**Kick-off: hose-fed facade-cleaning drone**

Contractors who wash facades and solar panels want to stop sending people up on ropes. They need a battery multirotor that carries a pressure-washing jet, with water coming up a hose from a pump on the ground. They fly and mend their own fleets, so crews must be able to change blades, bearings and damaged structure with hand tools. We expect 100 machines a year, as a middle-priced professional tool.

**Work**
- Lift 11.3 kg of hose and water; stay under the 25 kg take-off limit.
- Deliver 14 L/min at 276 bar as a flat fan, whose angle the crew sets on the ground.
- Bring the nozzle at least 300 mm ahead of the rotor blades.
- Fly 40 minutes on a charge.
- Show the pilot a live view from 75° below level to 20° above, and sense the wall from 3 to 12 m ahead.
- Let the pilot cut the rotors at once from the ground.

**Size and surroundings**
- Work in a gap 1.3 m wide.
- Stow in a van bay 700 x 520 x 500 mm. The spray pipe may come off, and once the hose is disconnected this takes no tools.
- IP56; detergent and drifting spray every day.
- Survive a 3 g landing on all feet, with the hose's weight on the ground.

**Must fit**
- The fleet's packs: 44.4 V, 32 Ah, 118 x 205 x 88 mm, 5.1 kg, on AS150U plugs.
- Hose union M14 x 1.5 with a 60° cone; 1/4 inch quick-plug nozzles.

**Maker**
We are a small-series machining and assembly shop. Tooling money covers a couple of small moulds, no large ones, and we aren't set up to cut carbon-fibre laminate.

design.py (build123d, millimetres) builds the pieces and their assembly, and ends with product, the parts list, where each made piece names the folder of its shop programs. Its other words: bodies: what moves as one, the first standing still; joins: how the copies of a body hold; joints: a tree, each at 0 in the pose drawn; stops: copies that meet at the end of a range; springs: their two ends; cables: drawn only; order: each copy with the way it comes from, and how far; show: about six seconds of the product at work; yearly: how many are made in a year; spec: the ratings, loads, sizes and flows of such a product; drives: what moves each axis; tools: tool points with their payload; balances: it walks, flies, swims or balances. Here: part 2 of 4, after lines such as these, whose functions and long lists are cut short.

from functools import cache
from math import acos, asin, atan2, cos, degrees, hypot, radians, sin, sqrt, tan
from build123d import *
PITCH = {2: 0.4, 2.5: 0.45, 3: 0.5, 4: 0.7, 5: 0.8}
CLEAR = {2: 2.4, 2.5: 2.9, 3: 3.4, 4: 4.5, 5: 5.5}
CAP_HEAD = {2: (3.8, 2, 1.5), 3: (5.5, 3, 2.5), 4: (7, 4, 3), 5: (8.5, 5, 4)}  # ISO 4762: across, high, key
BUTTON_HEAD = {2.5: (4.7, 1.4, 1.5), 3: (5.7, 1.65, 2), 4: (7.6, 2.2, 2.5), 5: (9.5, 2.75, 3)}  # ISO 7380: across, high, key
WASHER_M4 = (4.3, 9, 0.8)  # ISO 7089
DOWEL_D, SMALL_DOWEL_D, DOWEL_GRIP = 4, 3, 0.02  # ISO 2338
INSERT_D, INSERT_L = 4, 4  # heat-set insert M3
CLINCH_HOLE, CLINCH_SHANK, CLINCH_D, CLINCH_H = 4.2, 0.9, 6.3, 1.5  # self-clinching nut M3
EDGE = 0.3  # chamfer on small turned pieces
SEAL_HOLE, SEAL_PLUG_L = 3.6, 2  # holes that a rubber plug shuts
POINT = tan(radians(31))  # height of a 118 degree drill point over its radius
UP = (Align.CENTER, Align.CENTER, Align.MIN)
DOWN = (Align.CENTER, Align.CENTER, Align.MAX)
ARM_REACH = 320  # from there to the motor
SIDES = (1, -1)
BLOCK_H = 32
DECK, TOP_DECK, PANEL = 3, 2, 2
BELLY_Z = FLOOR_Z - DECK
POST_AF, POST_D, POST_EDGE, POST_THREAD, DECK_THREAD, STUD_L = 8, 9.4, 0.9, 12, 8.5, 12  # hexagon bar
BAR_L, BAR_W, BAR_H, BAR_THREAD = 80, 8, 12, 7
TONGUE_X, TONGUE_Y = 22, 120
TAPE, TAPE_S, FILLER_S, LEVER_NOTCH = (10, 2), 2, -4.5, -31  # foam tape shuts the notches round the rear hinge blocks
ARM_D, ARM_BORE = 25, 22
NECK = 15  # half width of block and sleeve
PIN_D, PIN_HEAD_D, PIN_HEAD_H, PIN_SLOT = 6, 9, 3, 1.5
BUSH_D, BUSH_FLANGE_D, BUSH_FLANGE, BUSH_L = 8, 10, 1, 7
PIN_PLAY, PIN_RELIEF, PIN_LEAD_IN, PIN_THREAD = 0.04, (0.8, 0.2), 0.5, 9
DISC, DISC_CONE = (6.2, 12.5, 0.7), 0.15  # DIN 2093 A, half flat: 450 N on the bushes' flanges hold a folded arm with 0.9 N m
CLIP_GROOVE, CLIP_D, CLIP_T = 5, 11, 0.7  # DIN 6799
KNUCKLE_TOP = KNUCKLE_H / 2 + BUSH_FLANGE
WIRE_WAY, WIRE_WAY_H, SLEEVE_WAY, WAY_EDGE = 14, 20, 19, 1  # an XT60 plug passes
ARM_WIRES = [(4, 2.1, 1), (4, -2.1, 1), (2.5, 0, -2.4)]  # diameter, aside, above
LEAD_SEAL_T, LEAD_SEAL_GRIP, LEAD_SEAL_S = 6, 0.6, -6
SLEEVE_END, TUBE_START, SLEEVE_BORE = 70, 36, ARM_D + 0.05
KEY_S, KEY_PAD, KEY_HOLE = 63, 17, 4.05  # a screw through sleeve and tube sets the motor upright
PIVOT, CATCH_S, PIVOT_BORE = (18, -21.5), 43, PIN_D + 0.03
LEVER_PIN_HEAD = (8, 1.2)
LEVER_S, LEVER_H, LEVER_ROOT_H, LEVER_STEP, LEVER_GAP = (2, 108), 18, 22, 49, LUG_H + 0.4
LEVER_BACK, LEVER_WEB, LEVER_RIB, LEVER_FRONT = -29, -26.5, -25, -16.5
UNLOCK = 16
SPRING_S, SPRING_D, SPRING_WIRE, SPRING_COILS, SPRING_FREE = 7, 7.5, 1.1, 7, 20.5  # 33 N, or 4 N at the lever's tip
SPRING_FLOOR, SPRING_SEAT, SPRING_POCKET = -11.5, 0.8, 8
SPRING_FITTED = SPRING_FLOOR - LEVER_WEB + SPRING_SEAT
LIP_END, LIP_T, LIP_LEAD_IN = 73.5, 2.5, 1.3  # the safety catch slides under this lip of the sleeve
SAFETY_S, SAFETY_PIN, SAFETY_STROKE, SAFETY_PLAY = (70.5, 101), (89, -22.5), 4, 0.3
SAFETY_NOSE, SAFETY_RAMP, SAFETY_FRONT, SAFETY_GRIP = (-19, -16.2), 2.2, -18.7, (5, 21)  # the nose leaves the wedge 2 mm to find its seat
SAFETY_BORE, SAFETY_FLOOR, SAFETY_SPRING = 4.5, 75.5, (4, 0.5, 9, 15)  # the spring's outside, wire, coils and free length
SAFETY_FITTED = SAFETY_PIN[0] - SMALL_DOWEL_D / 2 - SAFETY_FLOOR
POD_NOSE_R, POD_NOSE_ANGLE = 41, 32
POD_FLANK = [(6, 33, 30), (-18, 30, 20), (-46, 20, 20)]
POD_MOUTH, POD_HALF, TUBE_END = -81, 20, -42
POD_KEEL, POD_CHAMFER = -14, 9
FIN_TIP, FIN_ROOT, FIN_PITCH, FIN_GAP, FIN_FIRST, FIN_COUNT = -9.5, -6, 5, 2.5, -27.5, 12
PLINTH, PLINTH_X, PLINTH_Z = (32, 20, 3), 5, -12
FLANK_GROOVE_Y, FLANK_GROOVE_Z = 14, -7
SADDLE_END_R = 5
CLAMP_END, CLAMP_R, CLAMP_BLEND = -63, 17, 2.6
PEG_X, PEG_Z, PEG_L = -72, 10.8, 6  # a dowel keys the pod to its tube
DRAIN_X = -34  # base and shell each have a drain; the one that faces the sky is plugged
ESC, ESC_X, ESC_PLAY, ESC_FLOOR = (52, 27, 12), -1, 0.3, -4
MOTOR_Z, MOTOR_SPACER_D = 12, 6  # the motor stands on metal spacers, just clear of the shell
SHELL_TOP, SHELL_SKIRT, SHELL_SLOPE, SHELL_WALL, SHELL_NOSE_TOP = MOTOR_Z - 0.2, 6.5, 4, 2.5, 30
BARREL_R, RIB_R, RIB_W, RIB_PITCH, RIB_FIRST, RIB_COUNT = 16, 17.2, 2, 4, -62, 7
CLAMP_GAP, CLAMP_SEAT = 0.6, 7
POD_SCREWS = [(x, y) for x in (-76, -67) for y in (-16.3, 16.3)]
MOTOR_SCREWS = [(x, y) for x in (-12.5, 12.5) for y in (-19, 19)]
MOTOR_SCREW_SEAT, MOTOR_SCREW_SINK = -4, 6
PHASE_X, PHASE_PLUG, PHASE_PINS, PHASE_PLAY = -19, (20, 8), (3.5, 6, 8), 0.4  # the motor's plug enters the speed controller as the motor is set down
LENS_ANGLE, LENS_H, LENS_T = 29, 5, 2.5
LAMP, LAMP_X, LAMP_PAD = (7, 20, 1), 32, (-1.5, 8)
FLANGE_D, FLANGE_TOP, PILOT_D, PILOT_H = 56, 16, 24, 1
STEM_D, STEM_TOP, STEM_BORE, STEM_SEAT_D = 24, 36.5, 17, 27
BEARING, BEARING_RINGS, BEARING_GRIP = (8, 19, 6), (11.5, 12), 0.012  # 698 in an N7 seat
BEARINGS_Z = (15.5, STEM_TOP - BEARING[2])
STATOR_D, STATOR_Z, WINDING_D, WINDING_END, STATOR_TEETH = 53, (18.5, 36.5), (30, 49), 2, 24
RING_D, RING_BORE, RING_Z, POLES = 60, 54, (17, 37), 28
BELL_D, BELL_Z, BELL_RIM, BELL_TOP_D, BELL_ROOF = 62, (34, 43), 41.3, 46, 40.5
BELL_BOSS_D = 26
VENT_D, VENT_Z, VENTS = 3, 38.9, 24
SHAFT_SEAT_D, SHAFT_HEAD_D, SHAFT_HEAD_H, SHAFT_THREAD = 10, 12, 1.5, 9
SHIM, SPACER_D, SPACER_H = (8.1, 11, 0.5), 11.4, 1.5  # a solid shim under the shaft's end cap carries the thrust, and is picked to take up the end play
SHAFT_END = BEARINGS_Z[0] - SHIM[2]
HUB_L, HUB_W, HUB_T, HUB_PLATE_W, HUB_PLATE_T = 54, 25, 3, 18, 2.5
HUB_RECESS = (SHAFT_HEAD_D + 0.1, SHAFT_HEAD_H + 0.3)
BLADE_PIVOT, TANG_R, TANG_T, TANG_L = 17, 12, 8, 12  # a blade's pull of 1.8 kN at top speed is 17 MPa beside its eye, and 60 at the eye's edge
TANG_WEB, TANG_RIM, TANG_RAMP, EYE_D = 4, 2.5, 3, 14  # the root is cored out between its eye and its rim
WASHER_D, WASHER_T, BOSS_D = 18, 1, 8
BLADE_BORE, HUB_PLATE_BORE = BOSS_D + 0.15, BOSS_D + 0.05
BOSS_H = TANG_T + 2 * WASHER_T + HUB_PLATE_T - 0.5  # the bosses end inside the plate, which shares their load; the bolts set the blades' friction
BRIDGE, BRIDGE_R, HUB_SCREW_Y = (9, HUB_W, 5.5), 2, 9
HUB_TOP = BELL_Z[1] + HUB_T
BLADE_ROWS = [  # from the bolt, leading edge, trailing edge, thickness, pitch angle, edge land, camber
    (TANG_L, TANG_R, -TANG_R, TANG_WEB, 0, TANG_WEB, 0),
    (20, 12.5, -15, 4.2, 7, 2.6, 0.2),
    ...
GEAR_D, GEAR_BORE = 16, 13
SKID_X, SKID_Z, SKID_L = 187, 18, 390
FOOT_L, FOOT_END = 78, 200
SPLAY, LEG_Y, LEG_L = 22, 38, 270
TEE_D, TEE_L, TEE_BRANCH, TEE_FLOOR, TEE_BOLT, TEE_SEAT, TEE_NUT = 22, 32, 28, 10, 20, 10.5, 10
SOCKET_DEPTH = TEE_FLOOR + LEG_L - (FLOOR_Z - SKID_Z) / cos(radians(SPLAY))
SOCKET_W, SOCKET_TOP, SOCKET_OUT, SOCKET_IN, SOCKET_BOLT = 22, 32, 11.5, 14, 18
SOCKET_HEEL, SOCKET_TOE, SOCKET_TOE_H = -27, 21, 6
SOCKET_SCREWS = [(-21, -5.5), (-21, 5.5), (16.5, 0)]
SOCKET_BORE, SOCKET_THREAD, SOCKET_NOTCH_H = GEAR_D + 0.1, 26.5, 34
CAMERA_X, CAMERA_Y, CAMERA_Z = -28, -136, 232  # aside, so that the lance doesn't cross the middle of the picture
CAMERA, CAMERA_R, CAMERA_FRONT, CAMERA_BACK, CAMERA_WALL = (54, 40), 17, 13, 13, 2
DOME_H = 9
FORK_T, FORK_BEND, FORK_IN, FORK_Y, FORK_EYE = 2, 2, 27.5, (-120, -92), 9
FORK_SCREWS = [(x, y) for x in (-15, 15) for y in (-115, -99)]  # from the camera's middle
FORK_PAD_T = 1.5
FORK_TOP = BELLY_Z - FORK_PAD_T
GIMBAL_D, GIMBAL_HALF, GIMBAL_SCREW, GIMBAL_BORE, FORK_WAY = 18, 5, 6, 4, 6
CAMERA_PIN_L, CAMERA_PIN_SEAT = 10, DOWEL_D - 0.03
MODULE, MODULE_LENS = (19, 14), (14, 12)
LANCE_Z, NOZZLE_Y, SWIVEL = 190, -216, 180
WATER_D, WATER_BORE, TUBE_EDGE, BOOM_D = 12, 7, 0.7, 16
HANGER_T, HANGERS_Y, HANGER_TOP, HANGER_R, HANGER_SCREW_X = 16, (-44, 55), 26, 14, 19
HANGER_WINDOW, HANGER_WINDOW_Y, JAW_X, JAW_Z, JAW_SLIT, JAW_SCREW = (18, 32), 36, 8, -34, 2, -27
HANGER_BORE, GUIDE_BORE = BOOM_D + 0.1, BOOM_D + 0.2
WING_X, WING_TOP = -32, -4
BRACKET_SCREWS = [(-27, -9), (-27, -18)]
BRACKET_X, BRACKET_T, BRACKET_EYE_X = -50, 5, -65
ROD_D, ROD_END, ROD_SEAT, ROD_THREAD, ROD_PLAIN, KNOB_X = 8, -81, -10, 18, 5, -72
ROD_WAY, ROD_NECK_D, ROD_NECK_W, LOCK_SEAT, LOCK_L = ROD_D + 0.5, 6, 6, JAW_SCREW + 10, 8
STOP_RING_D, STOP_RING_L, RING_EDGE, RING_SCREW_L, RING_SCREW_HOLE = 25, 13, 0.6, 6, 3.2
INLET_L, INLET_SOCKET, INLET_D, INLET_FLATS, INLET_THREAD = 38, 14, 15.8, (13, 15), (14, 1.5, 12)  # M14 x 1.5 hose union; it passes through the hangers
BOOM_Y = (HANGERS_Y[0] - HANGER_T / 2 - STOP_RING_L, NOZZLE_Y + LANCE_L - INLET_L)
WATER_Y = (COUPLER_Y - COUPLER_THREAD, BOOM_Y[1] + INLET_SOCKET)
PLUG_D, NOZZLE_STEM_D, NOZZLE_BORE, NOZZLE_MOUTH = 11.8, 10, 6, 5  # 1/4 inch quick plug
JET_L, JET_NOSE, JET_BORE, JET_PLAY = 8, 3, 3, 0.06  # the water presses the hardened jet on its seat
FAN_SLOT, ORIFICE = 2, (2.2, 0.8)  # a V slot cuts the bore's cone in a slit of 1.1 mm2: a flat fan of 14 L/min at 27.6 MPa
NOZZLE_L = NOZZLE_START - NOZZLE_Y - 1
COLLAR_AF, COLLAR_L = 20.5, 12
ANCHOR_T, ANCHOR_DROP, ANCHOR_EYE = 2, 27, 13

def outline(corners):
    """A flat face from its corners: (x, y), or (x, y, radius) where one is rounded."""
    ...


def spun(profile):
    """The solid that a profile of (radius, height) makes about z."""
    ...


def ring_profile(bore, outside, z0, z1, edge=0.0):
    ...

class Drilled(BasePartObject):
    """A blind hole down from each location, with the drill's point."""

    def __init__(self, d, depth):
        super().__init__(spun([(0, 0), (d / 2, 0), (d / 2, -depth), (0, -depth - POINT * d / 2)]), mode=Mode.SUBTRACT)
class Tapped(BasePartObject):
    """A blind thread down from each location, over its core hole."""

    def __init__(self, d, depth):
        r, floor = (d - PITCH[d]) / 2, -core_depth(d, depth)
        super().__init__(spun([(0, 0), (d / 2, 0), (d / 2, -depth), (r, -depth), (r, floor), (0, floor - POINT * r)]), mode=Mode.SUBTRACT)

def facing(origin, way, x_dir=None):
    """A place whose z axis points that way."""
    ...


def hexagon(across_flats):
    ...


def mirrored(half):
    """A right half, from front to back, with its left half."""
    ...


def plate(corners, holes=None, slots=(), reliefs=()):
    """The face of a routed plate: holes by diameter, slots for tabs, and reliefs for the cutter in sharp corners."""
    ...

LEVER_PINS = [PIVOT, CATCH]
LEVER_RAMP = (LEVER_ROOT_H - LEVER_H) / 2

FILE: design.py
def make_lock_lever():
    (start, end), (pin_s, pin_t) = LEVER_S, SAFETY_PIN
    heel = PIVOT[1] + (-NECK - PIVOT[1] - (PIVOT[0] - start) * sin(radians(UNLOCK))) / cos(radians(UNLOCK))  # meets the block when open
    ear = [(pin_s + 5, LEVER_RIB, 3.2), (pin_s + 3, pin_t + 4, 3), (pin_s - 3, pin_t + 4, 3), (pin_s - 9, LEVER_RIB, 6)]
    side = [(start, LEVER_BACK, 2), (end - 7, LEVER_BACK, 10), (end, LEVER_BACK + 1.2), (end, LEVER_RIB, 1), *ear, (56, LEVER_RIB, 6), (CATCH_S + 5, LEVER_FRONT, 4),
            (PIVOT[0] - 3, LEVER_FRONT, 4), (PIVOT[0] - 9, heel - 0.5, 5.5), (start, heel)]
    step = [(LEVER_STEP, LEVER_ROOT_H / 2), (LEVER_STEP + LEVER_RAMP, LEVER_H / 2), (end, LEVER_H / 2), (end, LEVER_ROOT_H / 2)]
    with BuildPart() as lever:
        extrude(outline(side), LEVER_ROOT_H / 2, both=True)
        for way in SIDES:
            extrude(Plane.XZ * outline([(s, way * z) for s, z in step]), -LEVER_BACK, both=True, mode=Mode.SUBTRACT)
        with Locations((0, LEVER_WEB, 0)):
            Box(end + 5, 20, LEVER_GAP, align=(Align.MIN, Align.MIN, Align.CENTER), mode=Mode.SUBTRACT)
        with Locations(facing((SPRING_S, LEVER_WEB, 0), (0, 1, 0))):
            Hole(SPRING_POCKET / 2, SPRING_SEAT)
        with Locations(*LEVER_PINS):
            Hole(PIN_D / 2)
        with Locations(SAFETY_PIN):
            Hole((SMALL_DOWEL_D - DOWEL_GRIP) / 2)
    return lever.part


def make_safety_catch():
    """Slides in the lever's channel; thumb and finger pull it back by its grip before the lever will lift."""
    (tip, end), (ledge, crest), (pin_s, pin_t) = SAFETY_S, SAFETY_NOSE, SAFETY_PIN
    back, shoulder, (grip_l, grip_h) = LEVER_WEB + SAFETY_PLAY, LIP_END + 0.5, SAFETY_GRIP
    side = [(tip, ledge), (shoulder, ledge), (shoulder, back), (end, back), (end, SAFETY_FRONT), (shoulder + 5.5, SAFETY_FRONT), (shoulder + 3, crest), (tip + SAFETY_RAMP, crest), (tip, crest - SAFETY_RAMP)]
    with BuildPart() as catch:
        extrude(outline(side), LEVER_GAP / 2 - SAFETY_PLAY, both=True)
        extrude(outline([(end - grip_l, LEVER_RIB + SAFETY_PLAY), (end, LEVER_RIB + SAFETY_PLAY), (end, SAFETY_FRONT), (end - grip_l, SAFETY_FRONT, 1.5)]), grip_h / 2, both=True)
        with Locations(facing((end, pin_t, 0), (1, 0, 0))):
            Hole(SAFETY_BORE / 2, end - SAFETY_FLOOR)
        with BuildSketch():
            with Locations((pin_s - SAFETY_STROKE / 2, pin_t)):
                SlotOverall(SAFETY_STROKE + SMALL_DOWEL_D, SMALL_DOWEL_D + SAFETY_PLAY)
        extrude(amount=LEVER_GAP, both=True, mode=Mode.SUBTRACT)
    return catch.part


def make_coil(outside, wire, length):
    with BuildPart() as spring:
        add(spun(ring_profile(outside - 2 * wire, outside, 0, length)))
    return spring.part


def make_lever_spring():
    return make_coil(SPRING_D, SPRING_WIRE, SPRING_FITTED)


def make_safety_spring():
    return make_coil(*SAFETY_SPRING[:2], SAFETY_FITTED)


LEVER_CLIP_Z = -LEVER_ROOT_H - 0.15 - CLIP_T


def lever_pin_profile():
    r, neck, (head_d, high), groove = (PIN_D - PIN_PLAY) / 2, CLIP_GROOVE / 2, LEVER_PIN_HEAD, -LEVER_ROOT_H - 0.1
    end, (relief, deep) = groove - 0.8 - 1.5, PIN_RELIEF
    return [(0, end), (r - 0.4, end), (r, end + 0.4), (r, groove - 0.8), (neck, groove - 0.8), (neck, groove), (r, groove), (r, -relief), (r - deep, -relief), (r - deep, 0),
            (head_d / 2, 0), (head_d / 2, high - EDGE), (head_d / 2 - EDGE, high), (0, high)]


def make_lever_pin():
    with BuildPart() as pin:
        add(spun(lever_pin_profile()))
    return pin.part


DISC_H = DISC[2] + DISC_CONE
PIN_END, PIN_TOP = -BLOCK_H / 2 - 2 * DISC_H, BLOCK_H / 2 + PIN_HEAD_H


def hinge_pin_profile():
    """Heights are from the arm's axis. The head runs in one ear of the fork, and bears on a bush's flange."""
    r, head, (relief, deep) = (PIN_D - PIN_PLAY) / 2, (PIN_HEAD_D - PIN_PLAY) / 2, PIN_RELIEF
    return [(0, PIN_END), (r - EDGE, PIN_END), (r, PIN_END + EDGE), (r, KNUCKLE_TOP - relief), (r - deep, KNUCKLE_TOP - relief), (r - deep, KNUCKLE_TOP), (head, KNUCKLE_TOP),
            (head, PIN_TOP - 0.5), (head - 0.5, PIN_TOP), (0, PIN_TOP)]


def make_hinge_pin():
    with BuildPart() as pin:
        add(spun(hinge_pin_profile()))
        with Locations(facing((0, 0, PIN_END), (0, 0, -1))):
            Tapped(4, PIN_THREAD)
        with Locations((0, 0, PIN_TOP)):
            Box(PIN_SLOT, 2 * PIN_HEAD_D, PIN_SLOT, align=DOWN, mode=Mode.SUBTRACT)
    return pin.part


def make_lead_seal():
    """Is slipped over an arm's three leads at its slit, and grips them; y points up."""
    with BuildPart() as seal:
        with BuildSketch():
            SlotOverall(WIRE_WAY_H + 2 * LEAD_SEAL_GRIP, WIRE_WAY + 2 * LEAD_SEAL_GRIP, rotation=90)
            for d, aside, above in ARM_WIRES:
                with Locations((aside, above)):
                    Circle(d / 2 + 0.1, mode=Mode.SUBTRACT)
            Circle(1.2, mode=Mode.SUBTRACT)
            Rectangle(0.3, WIRE_WAY_H, align=(Align.CENTER, Align.MAX), mode=Mode.SUBTRACT)
        extrude(amount=LEAD_SEAL_T)
    return seal.part


def hinge_bush_profile():
    r, big = (PIN_D + 0.03) / 2, (BUSH_D + 0.05) / 2
    return [(r, -BUSH_L), (big - 0.3, -BUSH_L), (big, -BUSH_L + 0.3), (big, 0), (BUSH_FLANGE_D / 2, 0), (BUSH_FLANGE_D / 2, BUSH_FLANGE), (r, BUSH_FLANGE)]


def make_hinge_bush():
    with BuildPart() as bush:
        add(spun(hinge_bush_profile()))
    return bush.part


ARM_L = ARM_REACH + TUBE_END - TUBE_START
TUBE_HOLES = [facing((ARM_D / 2, 0, TUBE_END - PEG_X), (1, 0, 0)), facing((0, ARM_D / 2, ARM_REACH + TUBE_END - KEY_S), (0, 1, 0))]


def make_arm_tube():
    """From its end in the pod."""
    with BuildPart() as tube:
        add(spun(ring_profile(ARM_BORE, ARM_D, 0, ARM_L)))
        with Locations(TUBE_HOLES[0]):
            Hole(KEY_HOLE / 2, ARM_D + 1)  # through both walls, so that one tube fits left and right
        with Locations(TUBE_HOLES[1]):
            Hole(KEY_HOLE / 2, ARM_D / 2)
    return tube.part


# ================================================================ pod
def pod_outline(mouth=POD_MOUTH):
    nose = (POD_NOSE_R * cos(radians(POD_NOSE_ANGLE)), POD_NOSE_R * sin(radians(POD_NOSE_ANGLE)))
    flank = [nose, *POD_FLANK, (mouth, POD_HALF)]
    with BuildSketch() as sketch:
        add(outline(flank + [(p[0], -p[1], *p[2:]) for p in reversed(flank)]))
        with BuildLine():
            ThreePointArc((nose[0], -nose[1]), (POD_NOSE_R, 0), nose)
            Line(nose, (nose[0], -nose[1]))
        make_face()
    return sketch.sketch.face()


def pod_slope(inset, z0, z1, start=0.0):
    """The pod's outline drawn in from height z0 to z1; it runs on past the mouth."""
    wire = pod_outline(POD_MOUTH - 30).outer_wire()
    return Solid.make_loft([Pos(0, 0, z) * (wire.offset_2d(-by) if by else wire) for z, by in ((z0, start), (z1, inset))], ruled=True)


def along_tube(profile):
    """A solid about the tube's axis, from (radius, x)."""
    return facing((0, 0, 0), (1, 0, 0)) * spun(profile)


FIN_GAPS_X = [FIN_FIRST + k * FIN_PITCH for k in range(FIN_COUNT)]
FIN_FIELD_X = FIN_FIRST - FIN_GAP / 2 - 2


def controller_pocket():
    """With the way for the leads from the tube."""
    with BuildSketch() as pocket:
        with Locations((ESC_X, 0)):
            RectangleRounded(ESC[0] + ESC_PLAY, ESC[1] + ESC_PLAY, 3.2)
        with Locations((TUBE_END + 7, 0)):
            RectangleRounded(30, 16, 3.2)
    return pocket.sketch


def plinth():
    with BuildSketch() as sketch:
        with Locations((PLINTH_X, 0)):
            RectangleRounded(*PLINTH)
    return sketch.sketch


RIBS_X = [RIB_FIRST + k * RIB_PITCH for k in range(RIB_COUNT)]
# Each groove: x, where its round end is centred, width, floor
FIN_GROOVES = [(x, (PLINTH[1] + FIN_GAP) / 2 + 1 if abs(x - PLINTH_X) < PLINTH[0] / 2 + FIN_GAP else 0, FIN_GAP, FIN_ROOT) for x in FIN_GAPS_X]
FLANK_GROOVES = [(x + (RIB_PITCH + RIB_W) / 2, FLANK_GROOVE_Y, RIB_PITCH - RIB_W, FLANK_GROOVE_Z) for x in RIBS_X]


def make_pod_base():
    shoulder = POD_KEEL + POD_CHAMFER
    with BuildPart() as base:
        extrude(pod_outline(POD_MOUTH - 30), shoulder)
        add(pod_slope(POD_CHAMFER, shoulder, POD_KEEL))
        split(bisect_by=Plane.YZ.offset(POD_MOUTH))
        with Locations((FIN_FIELD_X, 0, FIN_TIP)):
            Box(100, 100, 10, align=(Align.MIN, Align.CENTER, Align.MAX), mode=Mode.SUBTRACT)
        extrude(Pos(0, 0, PLINTH_Z) * plinth(), FIN_TIP - PLINTH_Z)
        for x, start, width, floor in FIN_GROOVES + FLANK_GROOVES:
            with BuildSketch(Plane.XY.offset(floor)):
                with Locations(*[(x, side * (start + 25)) for side in SIDES]):
                    SlotCenterToCenter(50, width, rotation=90)
            extrude(amount=-10, mode=Mode.SUBTRACT)
        add(along_tube([(0, POD_MOUTH), (ARM_D / 2, POD_MOUTH), (ARM_D / 2, TUBE_END + SADDLE_END_R, SADDLE_END_R), (0, TUBE_END + SADDLE_END_R)]), mode=Mode.SUBTRACT)
        extrude(controller_pocket(), ESC_FLOOR, mode=Mode.SUBTRACT)
        with Locations(*POD_SCREWS):
            Hole(3 / 2)
        with Locations((DRAIN_X, 0)):
            Hole(SEAL_HOLE / 2)
        with Locations(*[facing((x, y, MOTOR_SCREW_SEAT), (0, 0, -1)) for x, y in MOTOR_SCREWS]):
            Hole(CLEAR[3] / 2)
            Cylinder(MOTOR_SCREW_SINK / 2, 12, align=UP, mode=Mode.SUBTRACT)
    return base.part


def lens_sector(inner, outer, angle):
    with BuildSketch() as sketch:
        Circle(outer)
        Circle(inner, mode=Mode.SUBTRACT)
        Polygon((0, 0), (50, -50 * tan(radians(angle))), (50, 50 * tan(radians(angle))), align=None, mode=Mode.INTERSECT)
    return sketch.sketch


def clamp_section():
    with BuildSketch(Plane.YZ.offset(POD_MOUTH)) as sketch:
        Circle(CLAMP_R)
        Rectangle(2 * POD_HALF, 2 * CLAMP_SEAT)
        fillet([v for v in sketch.vertices() if 10 < abs(v.X) < CLAMP_R and abs(v.Y) > 1], CLAMP_BLEND)
        Circle(ARM_D / 2, mode=Mode.SUBTRACT)
        with Locations((0, CLAMP_GAP)):  # the clamp closes on the tube, not on the base
            Rectangle(3 * POD_HALF, POD_HALF, align=(Align.CENTER, Align.MIN), mode=Mode.INTERSECT)
    return sketch.sketch


def make_pod_clamp():
    with BuildPart() as clamp:
        extrude(clamp_section(), CLAMP_END - POD_MOUTH, dir=(1, 0, 0))
        with Locations(*[(x, y, CLAMP_SEAT) for x, y in POD_SCREWS]):
            Cylinder(MOTOR_SCREW_SINK / 2, 12, align=UP, mode=Mode.SUBTRACT)
            Hole(CLEAR[3] / 2)
        with Locations((PEG_X, 0)):
            Hole((DOWEL_D - DOWEL_GRIP) / 2)
    return clamp.part


def phase_slot(play=PHASE_PLAY):
    with BuildSketch() as sketch:
        with Locations((PHASE_X, 0)):
            SlotOverall(PHASE_PLUG[0] + play, PHASE_PLUG[1] + play, rotation=90)
    return sketch.sketch


def make_pod_shell():
    """A cover only; it is bedded in sealant on the base."""
    start = CLAMP_END + 0.3
    ribs = [p for x in RIBS_X for p in ((BARREL_R, x), (RIB_R, x + 0.3), (RIB_R, x + RIB_W - 0.3), (BARREL_R, x + RIB_W))]
    barrel = [(0, start), (BARREL_R, start), *ribs, (BARREL_R, -35), (SHELL_TOP - 1, -30), (0, -30)]
    with BuildPart() as shell:
        extrude(pod_outline(POD_MOUTH - 30), SHELL_SKIRT)
        add(pod_slope(SHELL_SLOPE, SHELL_SKIRT, SHELL_TOP))
        split(bisect_by=Plane.YZ.offset(start))
        with BuildSketch(Plane.XZ.rotated((0, 0, -70))):  # the nose slopes down to the lens
            Polygon((SHELL_NOSE_TOP, SHELL_TOP), (POD_NOSE_R + 1, SHELL_SKIRT - 0.5), (POD_NOSE_R + 1, SHELL_TOP), align=None)
        revolve(axis=Axis.Z, revolution_arc=140, mode=Mode.SUBTRACT)
        add(along_tube(barrel))
        split(bisect_by=Plane.XY)
        with BuildPart(mode=Mode.SUBTRACT):  # room for the speed controller and the lamp
            add(pod_slope(SHELL_WALL + 1, -1, LENS_H, SHELL_WALL))
            add(pod_slope(POD_NOSE_R - SHELL_NOSE_TOP + 1, LENS_H, SHELL_TOP - SHELL_WALL, SHELL_WALL + 1))
            split(bisect_by=Plane.YZ.offset(TUBE_END + 3))
            with Locations(*MOTOR_SCREWS):
                Cylinder(MOTOR_SPACER_D / 2 + 1.6, 30, mode=Mode.SUBTRACT)
        add(along_tube([(0, POD_MOUTH), (ARM_D / 2 + 0.1, POD_MOUTH), (ARM_D / 2 + 0.1, TUBE_END), (9, TUBE_END), (9, TUBE_END + 5), (0, TUBE_END + 5)]), mode=Mode.SUBTRACT)
        extrude(lens_sector(POD_NOSE_R - 5, POD_NOSE_R + 2, LENS_ANGLE + 0.3), LENS_H + 0.1, mode=Mode.SUBTRACT)
        with Locations(*MOTOR_SCREWS):
            Hole((MOTOR_SPACER_D + 0.3) / 2)
        with Locations((0, 0, MOTOR_Z - PILOT_H - 0.2)):  # blind, so that no water reaches the bearings from the pod
            Cylinder((PILOT_D + 0.3) / 2, 5, align=UP, mode=Mode.SUBTRACT)
        extrude(phase_slot(), MOTOR_Z, mode=Mode.SUBTRACT)
        with Locations((DRAIN_X, 0)):
            Hole(SEAL_HOLE / 2)
    return shell.part


def make_motor_spacer():
    with BuildPart() as spacer:
        add(spun(ring_profile(CLEAR[3], MOTOR_SPACER_D, 0, MOTOR_Z, EDGE)))
    return spacer.part


def make_lamp_lens():
    with BuildPart() as lens:
        extrude(lens_sector(POD_NOSE_R - LENS_T + 0.5, POD_NOSE_R + 0.5, LENS_ANGLE), LENS_H)
    return lens.part


def make_lamp_board():
    with BuildPart() as board:
        Box(*LAMP, align=UP)
    return board.part


# ================================================================ motor and propeller
def motor_base_profile():
    seat, low, high = (BEARING[1] - BEARING_GRIP) / 2, BEARINGS_Z[0] + BEARING[2], BEARINGS_Z[1]
    foot, stem = MOTOR_Z - PILOT_H, (STEM_D + 0.03) / 2
    lead = stem - 0.1  # the stator doesn't press on the upper bearing's seat
    return [(seat + 0.3, foot), (PILOT_D / 2 - 0.3, foot), (PILOT_D / 2, foot + 0.3), (PILOT_D / 2, MOTOR_Z), (FLANGE_D / 2, MOTOR_Z), (FLANGE_D / 2, FLANGE_TOP - 0.5),
            (FLANGE_D / 2 - 0.5, FLANGE_TOP), (STEM_SEAT_D / 2, FLANGE_TOP), (STEM_SEAT_D / 2, STATOR_Z[0]), (stem, STATOR_Z[0]), (stem, high - 1), (lead, high), (lead, STEM_TOP - 0.5), (lead - 0.5, STEM_TOP),
            (seat + 0.3, STEM_TOP), (seat, STEM_TOP - 0.3), (seat, high), (STEM_BORE / 2, high), (STEM_BORE / 2, low), (seat, low), (seat, foot + 0.3)]


def make_motor_base():
    with BuildPart() as base:
        add(spun(motor_base_profile()))
        with Locations(*MOTOR_SCREWS):
            Hole(3 / 2)
        extrude(phase_slot(), FLANGE_TOP, mode=Mode.SUBTRACT)
    return base.part


def motor_bell_profile():
    (low, top), seat, rim = BELL_Z, (RING_D + 0.06) / 2, BELL_D / 2
    return [(SHAFT_SEAT_D / 2, RING_Z[1]), (BELL_BOSS_D / 2, RING_Z[1]), (BELL_BOSS_D / 2, BELL_ROOF), (RING_BORE / 2, BELL_ROOF), (RING_BORE / 2, RING_Z[1]), (seat, RING_Z[1]),
            (seat, low + 0.3), (seat + 0.3, low), (rim - 0.4, low), (rim, low + 0.4), (rim, BELL_RIM), (BELL_TOP_D / 2, top), (SHAFT_SEAT_D / 2, top)]


def vent_places():
    return [Rot(0, 0, k * 360 / VENTS) * facing((BELL_D / 2, 0, VENT_Z), (1, 0, 0)) for k in range(VENTS)]


HUB_SCREWS = [(0, side * HUB_SCREW_Y) for side in SIDES]
BLADE_BOLTS = [(side * BLADE_PIVOT, 0) for side in SIDES]


def make_motor_bell():
    with BuildPart() as bell:
        add(spun(motor_bell_profile()))
        with Locations(*vent_places()):
            Hole(VENT_D / 2, 7)
        with Locations(*HUB_SCREWS):
            Hole(3 / 2)
    return bell.part


def motor_shaft_profile():
    r, seat, head, top = BEARING[0] / 2, (SHAFT_SEAT_D + 0.03) / 2, SHAFT_HEAD_D / 2, BELL_Z[1] + SHAFT_HEAD_H
    return [(0, SHAFT_END), (r - EDGE, SHAFT_END), (r, SHAFT_END + EDGE), (r, STEM_TOP),
            (seat - 0.3, STEM_TOP), (seat, STEM_TOP + 0.3), (seat, BELL_Z[1]), (head, BELL_Z[1]), (head, top - 0.4), (head - 0.4, top), (0, top)]


def make_motor_shaft():
    with BuildPart() as shaft:
        add(spun(motor_shaft_profile()))
        with Locations(facing((0, 0, SHAFT_END), (0, 0, -1))):
            Tapped(4, SHAFT_THREAD)
    return shaft.part


def make_bearing_spacer():  # the shaft's end cap
    with BuildPart() as spacer:
        add(spun(ring_profile(WASHER_M4[0], SPACER_D, 0, SPACER_H)))
    return spacer.part


def make_stator():
    low, high = STATOR_Z
    with BuildPart() as stator:
        with BuildSketch(Plane.XY.offset(low)):
            Circle(STATOR_D / 2)
            with PolarLocations(STATOR_D / 2, STATOR_TEETH):
                Rectangle(3, 1.5, mode=Mode.SUBTRACT)
            Circle(STEM_D / 2, mode=Mode.SUBTRACT)
        extrude(amount=high - low)
        add(spun(ring_profile(*WINDING_D, low - WINDING_END, high + WINDING_END, 1)))
    return stator.part


def make_magnet_ring():
    with BuildPart() as ring:
        with BuildSketch(Plane.XY.offset(RING_Z[0])):
            Circle(RING_D / 2)
            Circle(RING_BORE / 2, mode=Mode.SUBTRACT)
            with PolarLocations(RING_BORE / 2, POLES):
                Rectangle(4, 1, mode=Mode.SUBTRACT)
        extrude(amount=RING_Z[1] - RING_Z[0])
    return ring.part


def make_hub():
    with BuildPart() as hub:
        with BuildSketch(Plane.XY.offset(BELL_Z[1])):
            SlotOverall(HUB_L, HUB_W)
        extrude(amount=HUB_T)
        with BuildSketch(Plane.XY.offset(HUB_TOP)):
            RectangleRounded(BRIDGE[0], BRIDGE[1], BRIDGE_R)
        extrude(amount=BRIDGE[2])
        with Locations(*[(x, y, HUB_TOP) for x, y in BLADE_BOLTS]):
            Cylinder(BOSS_D / 2, BOSS_H, align=UP)
        with Locations((0, 0, BELL_Z[1])):
            Hole(HUB_RECESS[0] / 2, HUB_RECESS[1])  # centres on the shaft's head
        with Locations(*HUB_SCREWS):
            Hole(CLEAR[3] / 2)
        with Locations(*BLADE_BOLTS):
            Hole(5 / 2)
    return hub.part


def make_hub_plate():
    with BuildPart() as top:
        with BuildSketch():
            SlotCenterToCenter(2 * BLADE_PIVOT, HUB_PLATE_W)
            with Locations(*BLADE_BOLTS):
                Circle(HUB_PLATE_BORE / 2, mode=Mode.SUBTRACT)
            with Locations(*[(0, side * (HUB_SCREW_Y + 5)) for side in SIDES]):
                SlotCenterToCenter(10, 6.4, rotation=90, mode=Mode.SUBTRACT)
        extrude(amount=HUB_PLATE_T)
    return top.part


def make_blade_washer():
    with BuildPart() as washer:
        add(spun(ring_profile(BOSS_D + 0.3, WASHER_D, 0, WASHER_T)))
    return washer.part


def blade_section(row, hand):
    """A cambered section with a small land at each edge."""
    x, lead, trail, thick, angle, land, camber = row
    chord, sides = lead - trail, []
    for side in SIDES:
        points = []
        for u in (0, 0.04, 0.14, 0.32, 0.55, 0.8, 1):
            y, full = lead - u * chord, 2.6 * sqrt(u) * (1 - u)
            points.append((x, hand * y, y * tan(radians(angle)) + 4 * camber * u * (1 - u) + side * (land + (thick - land) * full) / 2))
        sides.append(points)
    upper, lower = sides
    steps = [0, 0.12, 0.26, 0.43, 0.62, 0.83, 1]
    return Wire([Edge.make_spline(upper, parameters=steps), Edge.make_line(upper[-1], lower[-1]), Edge.make_spline(lower, parameters=steps), Edge.make_line(lower[0], upper[0])])


def tang_outline(radius):
    with BuildSketch() as sketch:
        Circle(radius)
        Rectangle(TANG_L, 2 * radius, align=(Align.MIN, Align.CENTER))
    return sketch.sketch


def make_ccw_blade():
    """Turns anticlockwise seen from above, and blows down. The gate is at the heel, so the weld line lies on the side of the eye that carries no load."""
    side = [(-TANG_R, TANG_T / 2), (TANG_RAMP, TANG_T / 2), (TANG_L, TANG_WEB / 2)]
    web, cored = tang_outline(TANG_R), tang_outline(TANG_R - TANG_RIM)
    with BuildPart() as blade:
        extrude(web - cored, TANG_T / 2, both=True)
        extrude(Plane.XZ * outline(side + [(x, -z) for x, z in reversed(side)]), 2 * TANG_R, both=True, mode=Mode.INTERSECT)
        extrude(web, TANG_WEB / 2, both=True)
        Cylinder(EYE_D / 2, TANG_T)
        Hole(BLADE_BORE / 2)
        add(Solid.make_loft([blade_section(row, 1) for row in BLADE_ROWS]))
    return blade.part


def make_cw_blade():
    with BuildPart() as blade:
        add(mirror(make_ccw_blade(), Plane.XZ, mode=Mode.PRIVATE))
    return blade.part


# ================================================================ landing gear
def up_leg(along, out=0.0):
    """x and z of a point so far up a right leg from the deck, and so far outside its axis."""
    return out * cos(radians(SPLAY)) - along * sin(radians(SPLAY)), out * sin(radians(SPLAY)) + along * cos(radians(SPLAY))


def leg_point(along, out=0.0):
    x, z = up_leg(along, out)
    return Vector(x, 0, z)


def make_leg_socket():
    toe = up_leg((SOCKET_TOE_H - SOCKET_OUT * sin(radians(SPLAY))) / cos(radians(SPLAY)), SOCKET_OUT)
    heel = up_leg(SOCKET_TOP - 4, -SOCKET_IN)
    side = [(SOCKET_HEEL, 0), (SOCKET_TOE, 0), (SOCKET_TOE, SOCKET_TOE_H, 2), (*toe, 5.5), (*up_leg(SOCKET_TOP, SOCKET_OUT), 4), (*up_leg(SOCKET_TOP, -SOCKET_IN), 3), (SOCKET_HEEL, heel[1] - 4, 3)]
    with BuildPart() as socket:
        extrude(Plane.XZ * outline(side), SOCKET_W / 2, both=True)
        with Locations(facing(leg_point(SOCKET_DEPTH), leg_point(-1))):
            Cylinder(SOCKET_BORE / 2, SOCKET_DEPTH + 10, align=UP, mode=Mode.SUBTRACT)
        with Locations(facing(leg_point(SOCKET_BOLT, SOCKET_OUT), leg_point(0, 1))):
            Tapped(4, SOCKET_THREAD)
            Hole(CLEAR[4] / 2, SOCKET_OUT)
        with Locations(*[facing((x, y, 0), (0, 0, -1)) for x, y in SOCKET_SCREWS]):
            Tapped(4, DECK_THREAD)
    return socket.part


LEG_HOLES = [(TEE_BOLT - TEE_FLOOR, 90, CLEAR[3]), (LEG_L - SOCKET_DEPTH + SOCKET_BOLT, 0, CLEAR[4])]  # along the tube, about it from x, size
CROSSBAR_L = 2 * (SKID_X - TEE_FLOOR)
CROSSBAR_HOLES = [(z, 90, CLEAR[3]) for z in (TEE_BOLT - TEE_FLOOR, CROSSBAR_L - TEE_BOLT + TEE_FLOOR)]
SKID_HOLES = [(SKID_L / 2 + y, angle, CLEAR[3]) for y, angle in ((-LEG_Y, 0), (0, SPLAY - 90), (LEG_Y, 0))]


def cross_hole_place(z, angle):
    return Rot(0, 0, angle) * facing((GEAR_D / 2, 0, z), (1, 0, 0))


def make_gear_tube(length, holes):
    with BuildPart() as tube:
        add(spun(ring_profile(GEAR_BORE, GEAR_D, 0, length)))
        for z, angle, d in holes:
            with Locations(cross_hole_place(z, angle)):
                Hole(d / 2, GEAR_D + 1)
    return tube.part


def make_leg():
    return make_gear_tube(LEG_L, LEG_HOLES)

def make_skid():
    return make_gear_tube(SKID_L, SKID_HOLES)


def make_crossbar():
    return make_gear_tube(CROSSBAR_L, CROSSBAR_HOLES)


def tee_bolt_places():
    """Through the skid and through the branch; z points to the bolt's head."""
    return [facing((0, 0, 0), (1, 0, 0), (0, 1, 0)), facing((0, 0, TEE_BOLT), (0, -1, 0), (1, 0, 0))]


def make_tee():
    with BuildPart() as tee:
        with Locations(Rot(90, 0, 0)):
            add(spun(ring_profile(0, TEE_D, -TEE_L / 2, TEE_L / 2, 1)))
        add(spun(ring_profile(0, TEE_D - 0.6, 0, TEE_BRANCH, 1)))
        with Locations(*tee_bolt_places()):
            Cylinder(4.6, TEE_NUT + 2.5, align=DOWN)
            Cylinder(3.8, TEE_SEAT + 0.8, align=UP)
        for place in tee_bolt_places():
            with Locations(place):
                Hole(CLEAR[3] / 2, 15)
            with Locations(place * Pos(0, 0, TEE_SEAT)):
                Cylinder(3, 3, align=UP, mode=Mode.SUBTRACT)
            extrude(place * Pos(0, 0, -TEE_NUT) * hexagon(5.8), -4, mode=Mode.SUBTRACT)
        r = GEAR_D / 2 + 0.12
        with Locations(Rot(90, 0, 0)):
            add(spun([(0, -TEE_L / 2), (r + 0.6, -TEE_L / 2), (r, 0.6 - TEE_L / 2), (r, TEE_L / 2 - 0.6), (r + 0.6, TEE_L / 2), (0, TEE_L / 2)]), mode=Mode.SUBTRACT)
        add(spun([(0, TEE_FLOOR), (r, TEE_FLOOR), (r, TEE_BRANCH - 0.6), (r + 0.6, TEE_BRANCH), (0, TEE_BRANCH)]), mode=Mode.SUBTRACT)
    return tee.part


def make_foot():
    with BuildPart() as foot:
        add(spun(ring_profile(GEAR_D - 1, 2 * SKID_Z, 0, FOOT_L)))
    return foot.part


# ================================================================ camera: origin on the tilt axis
def camera_section(inset, y):
    with BuildSketch(Plane.XZ.offset(-y)) as sketch:
        RectangleRounded(CAMERA[0] - 2 * inset, CAMERA[1] - 2 * inset, CAMERA_R - inset)
    return sketch.sketch.face()


GIMBAL_FLOOR = FORK_IN - 2 * GIMBAL_HALF
GIMBAL_SCREWS_Z = (-GIMBAL_SCREW, GIMBAL_SCREW)
MODULE_SEAT = CAMERA_BACK - CAMERA_WALL - 1


def make_camera_housing():
    half = CAMERA[0] / 2
    with BuildPart() as housing:
        extrude(camera_section(0, CAMERA_BACK), CAMERA_FRONT + CAMERA_BACK)
        fillet(housing.edges().group_by(Axis.Y)[-1], 7)
        with BuildPart(mode=Mode.SUBTRACT) as room:
            extrude(camera_section(CAMERA_WALL, CAMERA_BACK - CAMERA_WALL), CAMERA_FRONT + CAMERA_BACK)
            fillet(room.edges().group_by(Axis.Y)[-1], 7 - CAMERA_WALL)
            with Locations(facing((GIMBAL_FLOOR - CAMERA_WALL, 0, 0), (1, 0, 0))):
                Cylinder(GIMBAL_D / 2 + 2.5, 15, align=UP, mode=Mode.SUBTRACT)
            with Locations(facing((CAMERA_PIN_L - half, 0, 0), (-1, 0, 0))):
                Cylinder(3.4, 12, align=UP, mode=Mode.SUBTRACT)
            with Locations((0, MODULE_SEAT, 0)):
                Box(MODULE[0] + 2, 4, MODULE[0] + 2, align=(Align.CENTER, Align.MIN, Align.CENTER), mode=Mode.SUBTRACT)
        with Locations(facing((GIMBAL_FLOOR, 0, 0), (1, 0, 0))):
            Cylinder(GIMBAL_D / 2 + 0.6, 15, align=UP, mode=Mode.SUBTRACT)
        with Locations(*[facing((GIMBAL_FLOOR, 0, z), (1, 0, 0)) for z in GIMBAL_SCREWS_Z]):
            Hole(CLEAR[2] / 2, 4)
        with Locations(*[facing((-half, 0, z), (1, 0, 0)) for z in GIMBAL_SCREWS_Z]):
            Hole(SEAL_HOLE / 2, 12)  # for the driver; plugged afterwards
        with Locations(facing((-half, 0, 0), (1, 0, 0))):
            Hole((DOWEL_D + 0.25) / 2, CAMERA_PIN_L - CAMERA_WALL)
        with Locations(facing((GIMBAL_FLOOR, 0, 0), (1, 0, 0))):
            Hole(GIMBAL_BORE / 2, 4)  # the camera's leads run through the motor; the silicone that pots them here isn't drawn
    return housing.part


DOME_OUTSIDE = [(0, 0), (3, 1.5), (6, 5), (DOME_H, 11)]  # ahead of the housing, inside its outline
DOME_INSIDE = [(1.9, CAMERA_WALL + 1.2), (4.3, 6), (DOME_H - CAMERA_WALL, 11.6)]  # an even wall


def dome_body(rows):
    return Solid.make_loft([camera_section(inset, -CAMERA_FRONT - out).outer_wire() for out, inset in rows])


def make_camera_cover():
    out, inset = DOME_INSIDE[0]
    with BuildPart() as cover:
        add(dome_body(DOME_OUTSIDE))
        extrude(camera_section(CAMERA_WALL + 0.15, -CAMERA_FRONT), -1.2)
        add(dome_body(DOME_INSIDE), mode=Mode.SUBTRACT)
        extrude(camera_section(inset, -CAMERA_FRONT - out), -out - 2, mode=Mode.SUBTRACT)
    return cover.part


def cheek_outline():
    """One cheek of the fork below its bend, in y and z."""
    top = FORK_TOP - FORK_T - FORK_BEND
    with BuildSketch() as sketch:
        with BuildLine():
            eye = CenterArc((CAMERA_Y, CAMERA_Z), FORK_EYE, 115, 170)
            Polyline(eye @ 1, (FORK_Y[1], top - 8), (FORK_Y[1], top), (FORK_Y[0], top), (FORK_Y[0], top - 2), eye @ 0)
        make_face()
    return sketch.sketch.face()


def make_camera_fork():
    """At its true height and distance forward."""
    outer, bend_z = FORK_IN + FORK_T, FORK_TOP - FORK_T - FORK_BEND
    section = [(outer, bend_z - 1), (outer, FORK_TOP, FORK_BEND + FORK_T), (-outer, FORK_TOP, FORK_BEND + FORK_T), (-outer, bend_z - 1),
               (-FORK_IN, bend_z - 1), (-FORK_IN, FORK_TOP - FORK_T, FORK_BEND), (FORK_IN, FORK_TOP - FORK_T, FORK_BEND), (FORK_IN, bend_z - 1)]
    with BuildPart() as fork:
        extrude(Plane.XZ.offset(-FORK_Y[0]) * outline(section), FORK_Y[1] - FORK_Y[0], dir=(0, 1, 0))
        for x in (FORK_IN, -outer):
            extrude(Plane.YZ.offset(x) * cheek_outline(), FORK_T, dir=(1, 0, 0))
        with Locations(*[(x, y, FORK_TOP) for x, y in FORK_SCREWS]):
            Hole(CLINCH_HOLE / 2, 3)
        with Locations(facing((-FORK_IN, CAMERA_Y, CAMERA_Z), (1, 0, 0))):
            Hole(CAMERA_PIN_SEAT / 2, 3)
        with Locations(facing((FORK_IN, CAMERA_Y, CAMERA_Z), (1, 0, 0))):
            Hole(FORK_WAY / 2, 3)
        with Locations(*[facing((FORK_IN, CAMERA_Y, CAMERA_Z + z), (1, 0, 0)) for z in GIMBAL_SCREWS_Z]):
            Hole(CLEAR[2] / 2, 3)
    return fork.part


def make_fork_pad():
    with BuildPart() as pad:
        extrude(plate(mirrored([(TONGUE_X, FORK_Y[0], 4), (TONGUE_X, FORK_Y[1], 4)]), {CLEAR[3]: FORK_SCREWS}), FORK_PAD_T)
    return pad.part


# ================================================================ lance
def hanger_outline(wing):
    """About the boom's axis. The front hanger is slit to clamp it, and has a wing for the side bracket."""
    top = BELLY_Z - LANCE_Z
    right = [(JAW_X, JAW_Z, 2), (JAW_X, -HANGER_R - 1, 5.5), (HANGER_R, -6, 8), (HANGER_R, 20, 20), (HANGER_TOP, top - 12, 6), (HANGER_TOP, top)]
    left = [(-p[0], *p[1:]) for p in reversed(right)]
    if wing:
        left = left[:3] + [(-HANGER_R, WING_TOP, 5.5), (WING_X, WING_TOP, 3), (WING_X, JAW_Z, 3)]
    return outline(right + left)


def make_hanger(wing):
    """Its z axis is the boom's, and points forward."""
    top = BELLY_Z - LANCE_Z
    with BuildPart() as hanger:
        with BuildSketch():
            add(hanger_outline(wing))
            Circle((HANGER_BORE if wing else GUIDE_BORE) / 2, mode=Mode.SUBTRACT)
            with Locations((0, HANGER_WINDOW_Y)):
                SlotOverall(HANGER_WINDOW[1], HANGER_WINDOW[0], rotation=90, mode=Mode.SUBTRACT)
        extrude(amount=HANGER_T / 2, both=True)
        with Locations(*[facing((sx * HANGER_SCREW_X, top, 0), (0, 1, 0)) for sx in SIDES]):
            Tapped(4, DECK_THREAD)
        with Locations(facing((0, JAW_SCREW, 0), (-1, 0, 0))):
            Hole(5 / 2, JAW_X + 1)
        if wing:
            Box(JAW_SLIT, 40, HANGER_T, align=(Align.CENTER, Align.MAX, Align.CENTER), mode=Mode.SUBTRACT)
            with Locations(facing((0, JAW_SCREW, 0), (-1, 0, 0))):
                Cylinder(CLEAR[5] / 2, 40, align=UP, mode=Mode.SUBTRACT)
            with Locations(facing((ROD_SEAT, JAW_SCREW, 0), (-1, 0, 0))):
                Cylinder(ROD_WAY / 2, 40, align=UP, mode=Mode.SUBTRACT)
            with Locations(*[(x, y, HANGER_T / 2) for x, y in BRACKET_SCREWS]):
                Tapped(3, BAR_THREAD)
    return hanger.part


def make_front_hanger():
    return make_hanger(True)


def make_rear_hanger():
    return make_hanger(False)


def make_side_bracket():
    """Carries the wing screw's outer end and its lock."""
    near, eye = WING_X - 0.3, BRACKET_EYE_X
    with BuildPart() as bracket:
        extrude(Pos(0, 0, HANGER_T / 2) * outline([(-22, WING_TOP, 3), (-22, JAW_Z, 3), (-36, JAW_Z, 3), (-42, -24, 6), (-42, WING_TOP, 3)]), BRACKET_T)
        extrude(outline([(near, WING_TOP), (near, JAW_Z + 1), (-41, JAW_Z + 1, 2), (-43, JAW_Z - 1, 2), (BRACKET_X, JAW_Z, 2), (BRACKET_X, WING_TOP - 3, 2), (-42, WING_TOP, 3)]), HANGER_T / 2, both=True)
        extrude(outline([(BRACKET_X + 4, -12), (BRACKET_X + 4, -20), (eye + 3, JAW_SCREW + 4.5), (eye - 3, JAW_SCREW + 7), (eye - 3, LOCK_SEAT), (eye + 7, LOCK_SEAT)]), 4, both=True)
        with Locations(facing((eye, JAW_SCREW, 0), (1, 0, 0))):
            Cylinder(6.5, 8)
        with Locations(facing((eye, LOCK_SEAT, 0), (0, 1, 0))):
            Cylinder(4, 6, align=DOWN)
            Hole(INSERT_D / 2, 8)
        with Locations(facing((eye, JAW_SCREW, 0), (1, 0, 0))):
            Hole(ROD_WAY / 2, near - eye + 1)
        with Locations(*BRACKET_SCREWS):
            Hole(CLEAR[3] / 2)
    return bracket.part


ROD_L = ROD_SEAT - ROD_END
ROD_KNURL = KNOB_X - ROD_END
NECK_START = ROD_SEAT - BRACKET_EYE_X - 3 / 2 - PITCH[5]  # the lock screw's tip rides in the neck: the rod backs out one turn, and has 2 mm to draw the jaws shut
ROD_NECK = (NECK_START, NECK_START + ROD_NECK_W)


def wing_screw_profile():
    r = ROD_D / 2
    return [(0, -ROD_THREAD), (1.9, -ROD_THREAD), (2.5, 0.6 - ROD_THREAD), (2.5, 0), (r - 0.3, 0), (r, 0.3),
            (r, ROD_NECK[0]), (ROD_NECK_D / 2, ROD_NECK[0]), (ROD_NECK_D / 2, ROD_NECK[1]), (r, ROD_NECK[1]), (r, ROD_L - 0.5), (r - 0.5, ROD_L), (0, ROD_L)]


def make_wing_screw():
    with BuildPart() as screw:
        add(spun(wing_screw_profile()))
    return screw.part


def make_wing_knob():
    """Its z axis is the screw's, from the knob's inner face."""
    wing = [(-3, 0), (-17, 0, 2), (-17, 4.5, 2), (-9, 6), (-15, 8.5, 2), (-12, 14, 3), (-3, 11)]
    with BuildPart() as knob:
        add(spun(ring_profile(0, 14, 0, ROD_KNURL + 3, 1)))
        extrude(Plane.XZ * outline(wing), 2.5, both=True)
        Hole((ROD_D - 0.1) / 2, ROD_KNURL)
    return knob.part


def make_hose_anchor():
    with BuildPart() as anchor:
        with BuildSketch():
            with BuildLine():
                top = CenterArc((0, 0), 6, 10, 160)
                eye = CenterArc((0, -ANCHOR_DROP), ANCHOR_EYE / 2 + 5, 170, 200)
                Line(top @ 1, eye @ 0)
                Line(eye @ 1, top @ 0)
            make_face()
            Circle(CLEAR[5] / 2, mode=Mode.SUBTRACT)
            with Locations((0, -ANCHOR_DROP)):
                Circle(ANCHOR_EYE / 2, mode=Mode.SUBTRACT)
        extrude(amount=ANCHOR_T)
    return anchor.part


BOOM_L, WATER_L = BOOM_Y[1] - BOOM_Y[0], WATER_Y[1] - WATER_Y[0]
BOOM_BORE = WATER_D + 0.2
RING_HOLES = [facing((0, -BOOM_D / 2, z), (0, -1, 0)) for z in (STOP_RING_L / 2, BOOM_L - STOP_RING_L / 2)]  # each stop ring's screw stands in the boom's wall


def make_boom():
    with BuildPart() as boom:
        add(spun(ring_profile(BOOM_BORE, BOOM_D, 0, BOOM_L)))
        with Locations(*RING_HOLES):
            Hole(RING_SCREW_HOLE / 2, BOOM_D / 2)
    return boom.part


def make_water_tube():
    with BuildPart() as tube:
        add(spun(ring_profile(WATER_BORE, WATER_D, 0, WATER_L)))
        chamfer(tube.faces().sort_by(Axis.Z)[-1].outer_wire().edges(), TUBE_EDGE)
    return tube.part


def make_stop_ring():
    with BuildPart() as ring:
        add(spun(ring_profile(BOOM_D + 0.1, STOP_RING_D, 0, STOP_RING_L, RING_EDGE)))
        with Locations(facing((STOP_RING_D / 2, 0, STOP_RING_L / 2), (1, 0, 0))):
            Hole(3 / 2, 6)
    return ring.part


def inlet_profile():
    """The hose's nipple seals in the 60 degree cone."""
    d, pitch, length = INLET_THREAD
    big, relief, socket, way = INLET_D / 2, INLET_L - length - 3.15, (WATER_D + 0.1) / 2, WATER_BORE / 2
    return [(socket, 0), (big - 0.5, 0), (big, 0.5), (big, relief), (d / 2 - 1.2, relief), (d / 2 - 1.2, INLET_L - length), (d / 2, INLET_L - length), (d / 2, INLET_L - 1), (d / 2 - 1, INLET_L),
            (way + 1.5, INLET_L), (way, INLET_L - 1.5 / tan(radians(30))), (way, INLET_SOCKET), (socket, INLET_SOCKET)]


def make_hose_inlet():
    across, start = INLET_FLATS
    with BuildPart() as inlet:
        add(spun(inlet_profile()))
        with Locations(*[facing((side * across / 2, 0, start), (0, 0, 1), (side, 0, 0)) for side in SIDES]):
            Box(3, INLET_D, INLET_L - INLET_THREAD[2] - start - 1, align=(Align.MIN, Align.CENTER, Align.MIN), mode=Mode.SUBTRACT)
    return inlet.part


NOZZLE_GROOVE = (8, 11.15)
NOZZLE_SHOULDER = NOZZLE_L + 1 - COLLAR_L
JET_SEAT = NOZZLE_L - JET_NOSE
JET_BORE_L = JET_L - FAN_SLOT - POINT * (JET_BORE - ORIFICE[0]) / 2


def nozzle_profile():
    r, stem, (g0, g1) = PLUG_D / 2, NOZZLE_STEM_D / 2, NOZZLE_GROOVE
    return [(0, 0), (r - 0.5, 0), (r, 0.5), (r, g0), (r - 0.9, g0), (r - 0.9, g1), (r, g1), (r, NOZZLE_SHOULDER), (stem, NOZZLE_SHOULDER), (stem, NOZZLE_L - 0.5), (stem - 0.5, NOZZLE_L), (0, NOZZLE_L)]


def make_nozzle():
    with BuildPart() as nozzle:
        add(spun(nozzle_profile()))
        Cylinder(NOZZLE_BORE / 2, JET_SEAT, align=UP, mode=Mode.SUBTRACT)
        Hole(NOZZLE_MOUTH / 2)
    return nozzle.part


def jet_profile():
    r, nose = (NOZZLE_BORE - JET_PLAY) / 2, NOZZLE_MOUTH / 2 - 0.05
    return [(0, 0), (r, 0), (r, JET_L - JET_NOSE), (nose, JET_L - JET_NOSE), (nose, JET_L), (0, JET_L)]


def make_nozzle_jet():
    vee = FAN_SLOT * tan(radians(45))
    with BuildPart() as jet:
        add(spun(jet_profile()))
        with Locations(Rot(180, 0, 0)):
            Drilled(JET_BORE, JET_BORE_L)
        extrude(Plane.XZ * outline([(0, JET_L - FAN_SLOT), (vee, JET_L), (-vee, JET_L)]), NOZZLE_BORE, both=True, mode=Mode.SUBTRACT)
    return jet.part


def make_nozzle_collar():
    with BuildPart() as collar:
        extrude(hexagon(COLLAR_AF), COLLAR_L)
        fillet(collar.edges().filter_by(Axis.Z), 2)
        add(spun(ring_profile(0, COLLAR_AF + 3.2, 0, COLLAR_L, 1.6)), mode=Mode.INTERSECT)
        add(spun([(0, 0), (NOZZLE_STEM_D / 2 + 0.1, 0), (NOZZLE_STEM_D / 2 + 0.1, COLLAR_L - 3), (6.5, COLLAR_L - 3), (7.2, COLLAR_L), (0, COLLAR_L)]), mode=Mode.SUBTRACT)
    return collar.part


# ================================================================ bought parts
@cache
def make_cap_screw(d, length):
    head, high, key = CAP_HEAD[d]
    with BuildPart() as screw:
        add(spun([(0, -length), (0.38 * d, -length), (d / 2, 0.12 * d - length), (d / 2, 0), (head / 2, 0), (head / 2, 0.9 * high), (0.45 * head, high), (0, high)]))
        extrude(Pos(0, 0, high) * hexagon(key), -0.55 * high, mode=Mode.SUBTRACT)
    return screw.part


@cache
def make_button_screw(d, length):
    head, high, key = BUTTON_HEAD[d]
    with BuildPart() as screw:
        add(spun([(0, -length), (0.38 * d, -length), (d / 2, 0.12 * d - length), (d / 2, 0), (head / 2, 0), (head / 2, 0.15 * high), (0.455 * head, 0.4 * high), (0.21 * head, high), (0, high)]))
        extrude(Pos(0, 0, high) * hexagon(key), -0.6 * high, mode=Mode.SUBTRACT)
    return screw.part


def make_tapping_screw():
    with BuildPart() as screw:
        add(spun([(0, -9.5), (0.3, -9.5), (1.45, -7.2), (1.45, 0), (2.75, 0), (2.75, 1.4), (1.8, 2.4), (0, 2.4)]))
    return screw.part


def make_set_screw():
    with BuildPart() as screw:
        add(spun([(0, -RING_SCREW_L), (1.15, -RING_SCREW_L), (1.5, 0.35 - RING_SCREW_L), (1.5, 0), (0, 0)]))
        extrude(hexagon(1.5), -2.3, mode=Mode.SUBTRACT)
    return screw.part


@cache
def make_thumb_screw(length, neck):
    with BuildPart() as screw:
        add(spun([(0, -length), (1.15, -length), (1.5, 0.35 - length), (1.5, 0), (3, 0), (3, neck), (5.5, neck), (6, neck + 0.5), (6, neck + 4.5), (5.5, neck + 5), (0, neck + 5)]))
        with Locations((0, 0, neck)):
            with PolarLocations(6.6, 8):
                Cylinder(1.3, 5, align=UP, mode=Mode.SUBTRACT)
    return screw.part


def make_lock_nut():
    with BuildPart() as nut:
        extrude(hexagon(5.5), 2.4)
        add(spun([(0, 2.4), (2.6, 2.4), (2.2, 4), (0, 4)]))
        Hole(3 / 2)
    return nut.part


@cache
def make_washer(bore, outside, thickness):
    with BuildPart() as washer:
        add(spun(ring_profile(bore, outside, 0, thickness)))
    return washer.part


def make_disc_spring():
    bore, outside, thickness = DISC
    with BuildPart() as disc:
        add(spun([(bore / 2, 0), (outside / 2, DISC_CONE), (outside / 2, DISC_H), (bore / 2, thickness)]))
    return disc.part


def make_seal_plug():
    with BuildPart() as plug:
        add(spun(ring_profile(0, SEAL_HOLE + 0.3, -SEAL_PLUG_L, 0, EDGE)))
    return plug.part


def make_tape(start, side, top):
    """Runs over a top from its start to a side, and down that side to the middle deck."""
    width, thick = TAPE
    outer, foot = side + (thick if side > 0 else -thick), -BLOCK_H / 2
    with BuildPart() as tape:
        extrude(outline([(side, foot), (outer, foot), (outer, top + thick), (start, top + thick), (start, top), (side, top)]), width / 2, both=True)
    return tape.part


def make_lead_bush():
    bore, r = FORK_WAY / 2 - 0.7, FORK_WAY / 2
    with BuildPart() as bush:
        add(spun([(bore, -FORK_T), (r, -FORK_T), (r, 0), (r + 0.9, 0), (r + 0.9, 1), (bore + 0.4, 1), (bore, 0.6)]))
    return bush.part


def make_clinch_nut():
    with BuildPart() as nut:
        add(spun([(1.5, -CLINCH_SHANK), (CLINCH_HOLE / 2, -CLINCH_SHANK), (CLINCH_HOLE / 2, 0), (CLINCH_D / 2, 0), (CLINCH_D / 2, CLINCH_H), (1.5, CLINCH_H)]))
    return nut.part


def make_insert():
    with BuildPart() as insert:
        add(spun(ring_profile(3, INSERT_D, -INSERT_L, 0)))
    return insert.part


@cache
def make_dowel(d, length):
    with BuildPart() as pin:
        add(spun(ring_profile(0, d, 0, length, d / 10)))
    return pin.part


def make_clip():
    with BuildPart() as clip:
        add(spun(ring_profile(CLIP_GROOVE, CLIP_D, 0, CLIP_T)))
        Box(CLIP_D, 0.84 * CLIP_GROOVE, 3, align=(Align.MIN, Align.CENTER, Align.CENTER), mode=Mode.SUBTRACT)
    return clip.part


def make_inner_ring():
    with BuildPart() as ring:
        add(spun(ring_profile(BEARING[0], BEARING_RINGS[0], 0, BEARING[2])))
    return ring.part


def make_outer_ring():
    with BuildPart() as ring:
        add(spun(ring_profile(BEARING_RINGS[1], BEARING[1], 0, BEARING[2], 0.3)))
    return ring.part


@cache
def make_grommet(bore, hole):
    r, flange = hole / 2, hole / 2 + 1.3
    with BuildPart() as grommet:
        add(spun([(bore / 2, -1.5), (flange, -1.5), (flange, 0), (r, 0), (r, DECK), (flange, DECK), (flange, DECK + 1.5), (bore / 2, DECK + 1.5)]))
    return grommet.part


def make_case(size, radius=3):
    with BuildPart() as case:
        with BuildSketch():
            RectangleRounded(size[0], size[1], radius)
        extrude(amount=size[2])
        chamfer(case.edges().group_by(Axis.Z)[-1], 1)
    return case.part
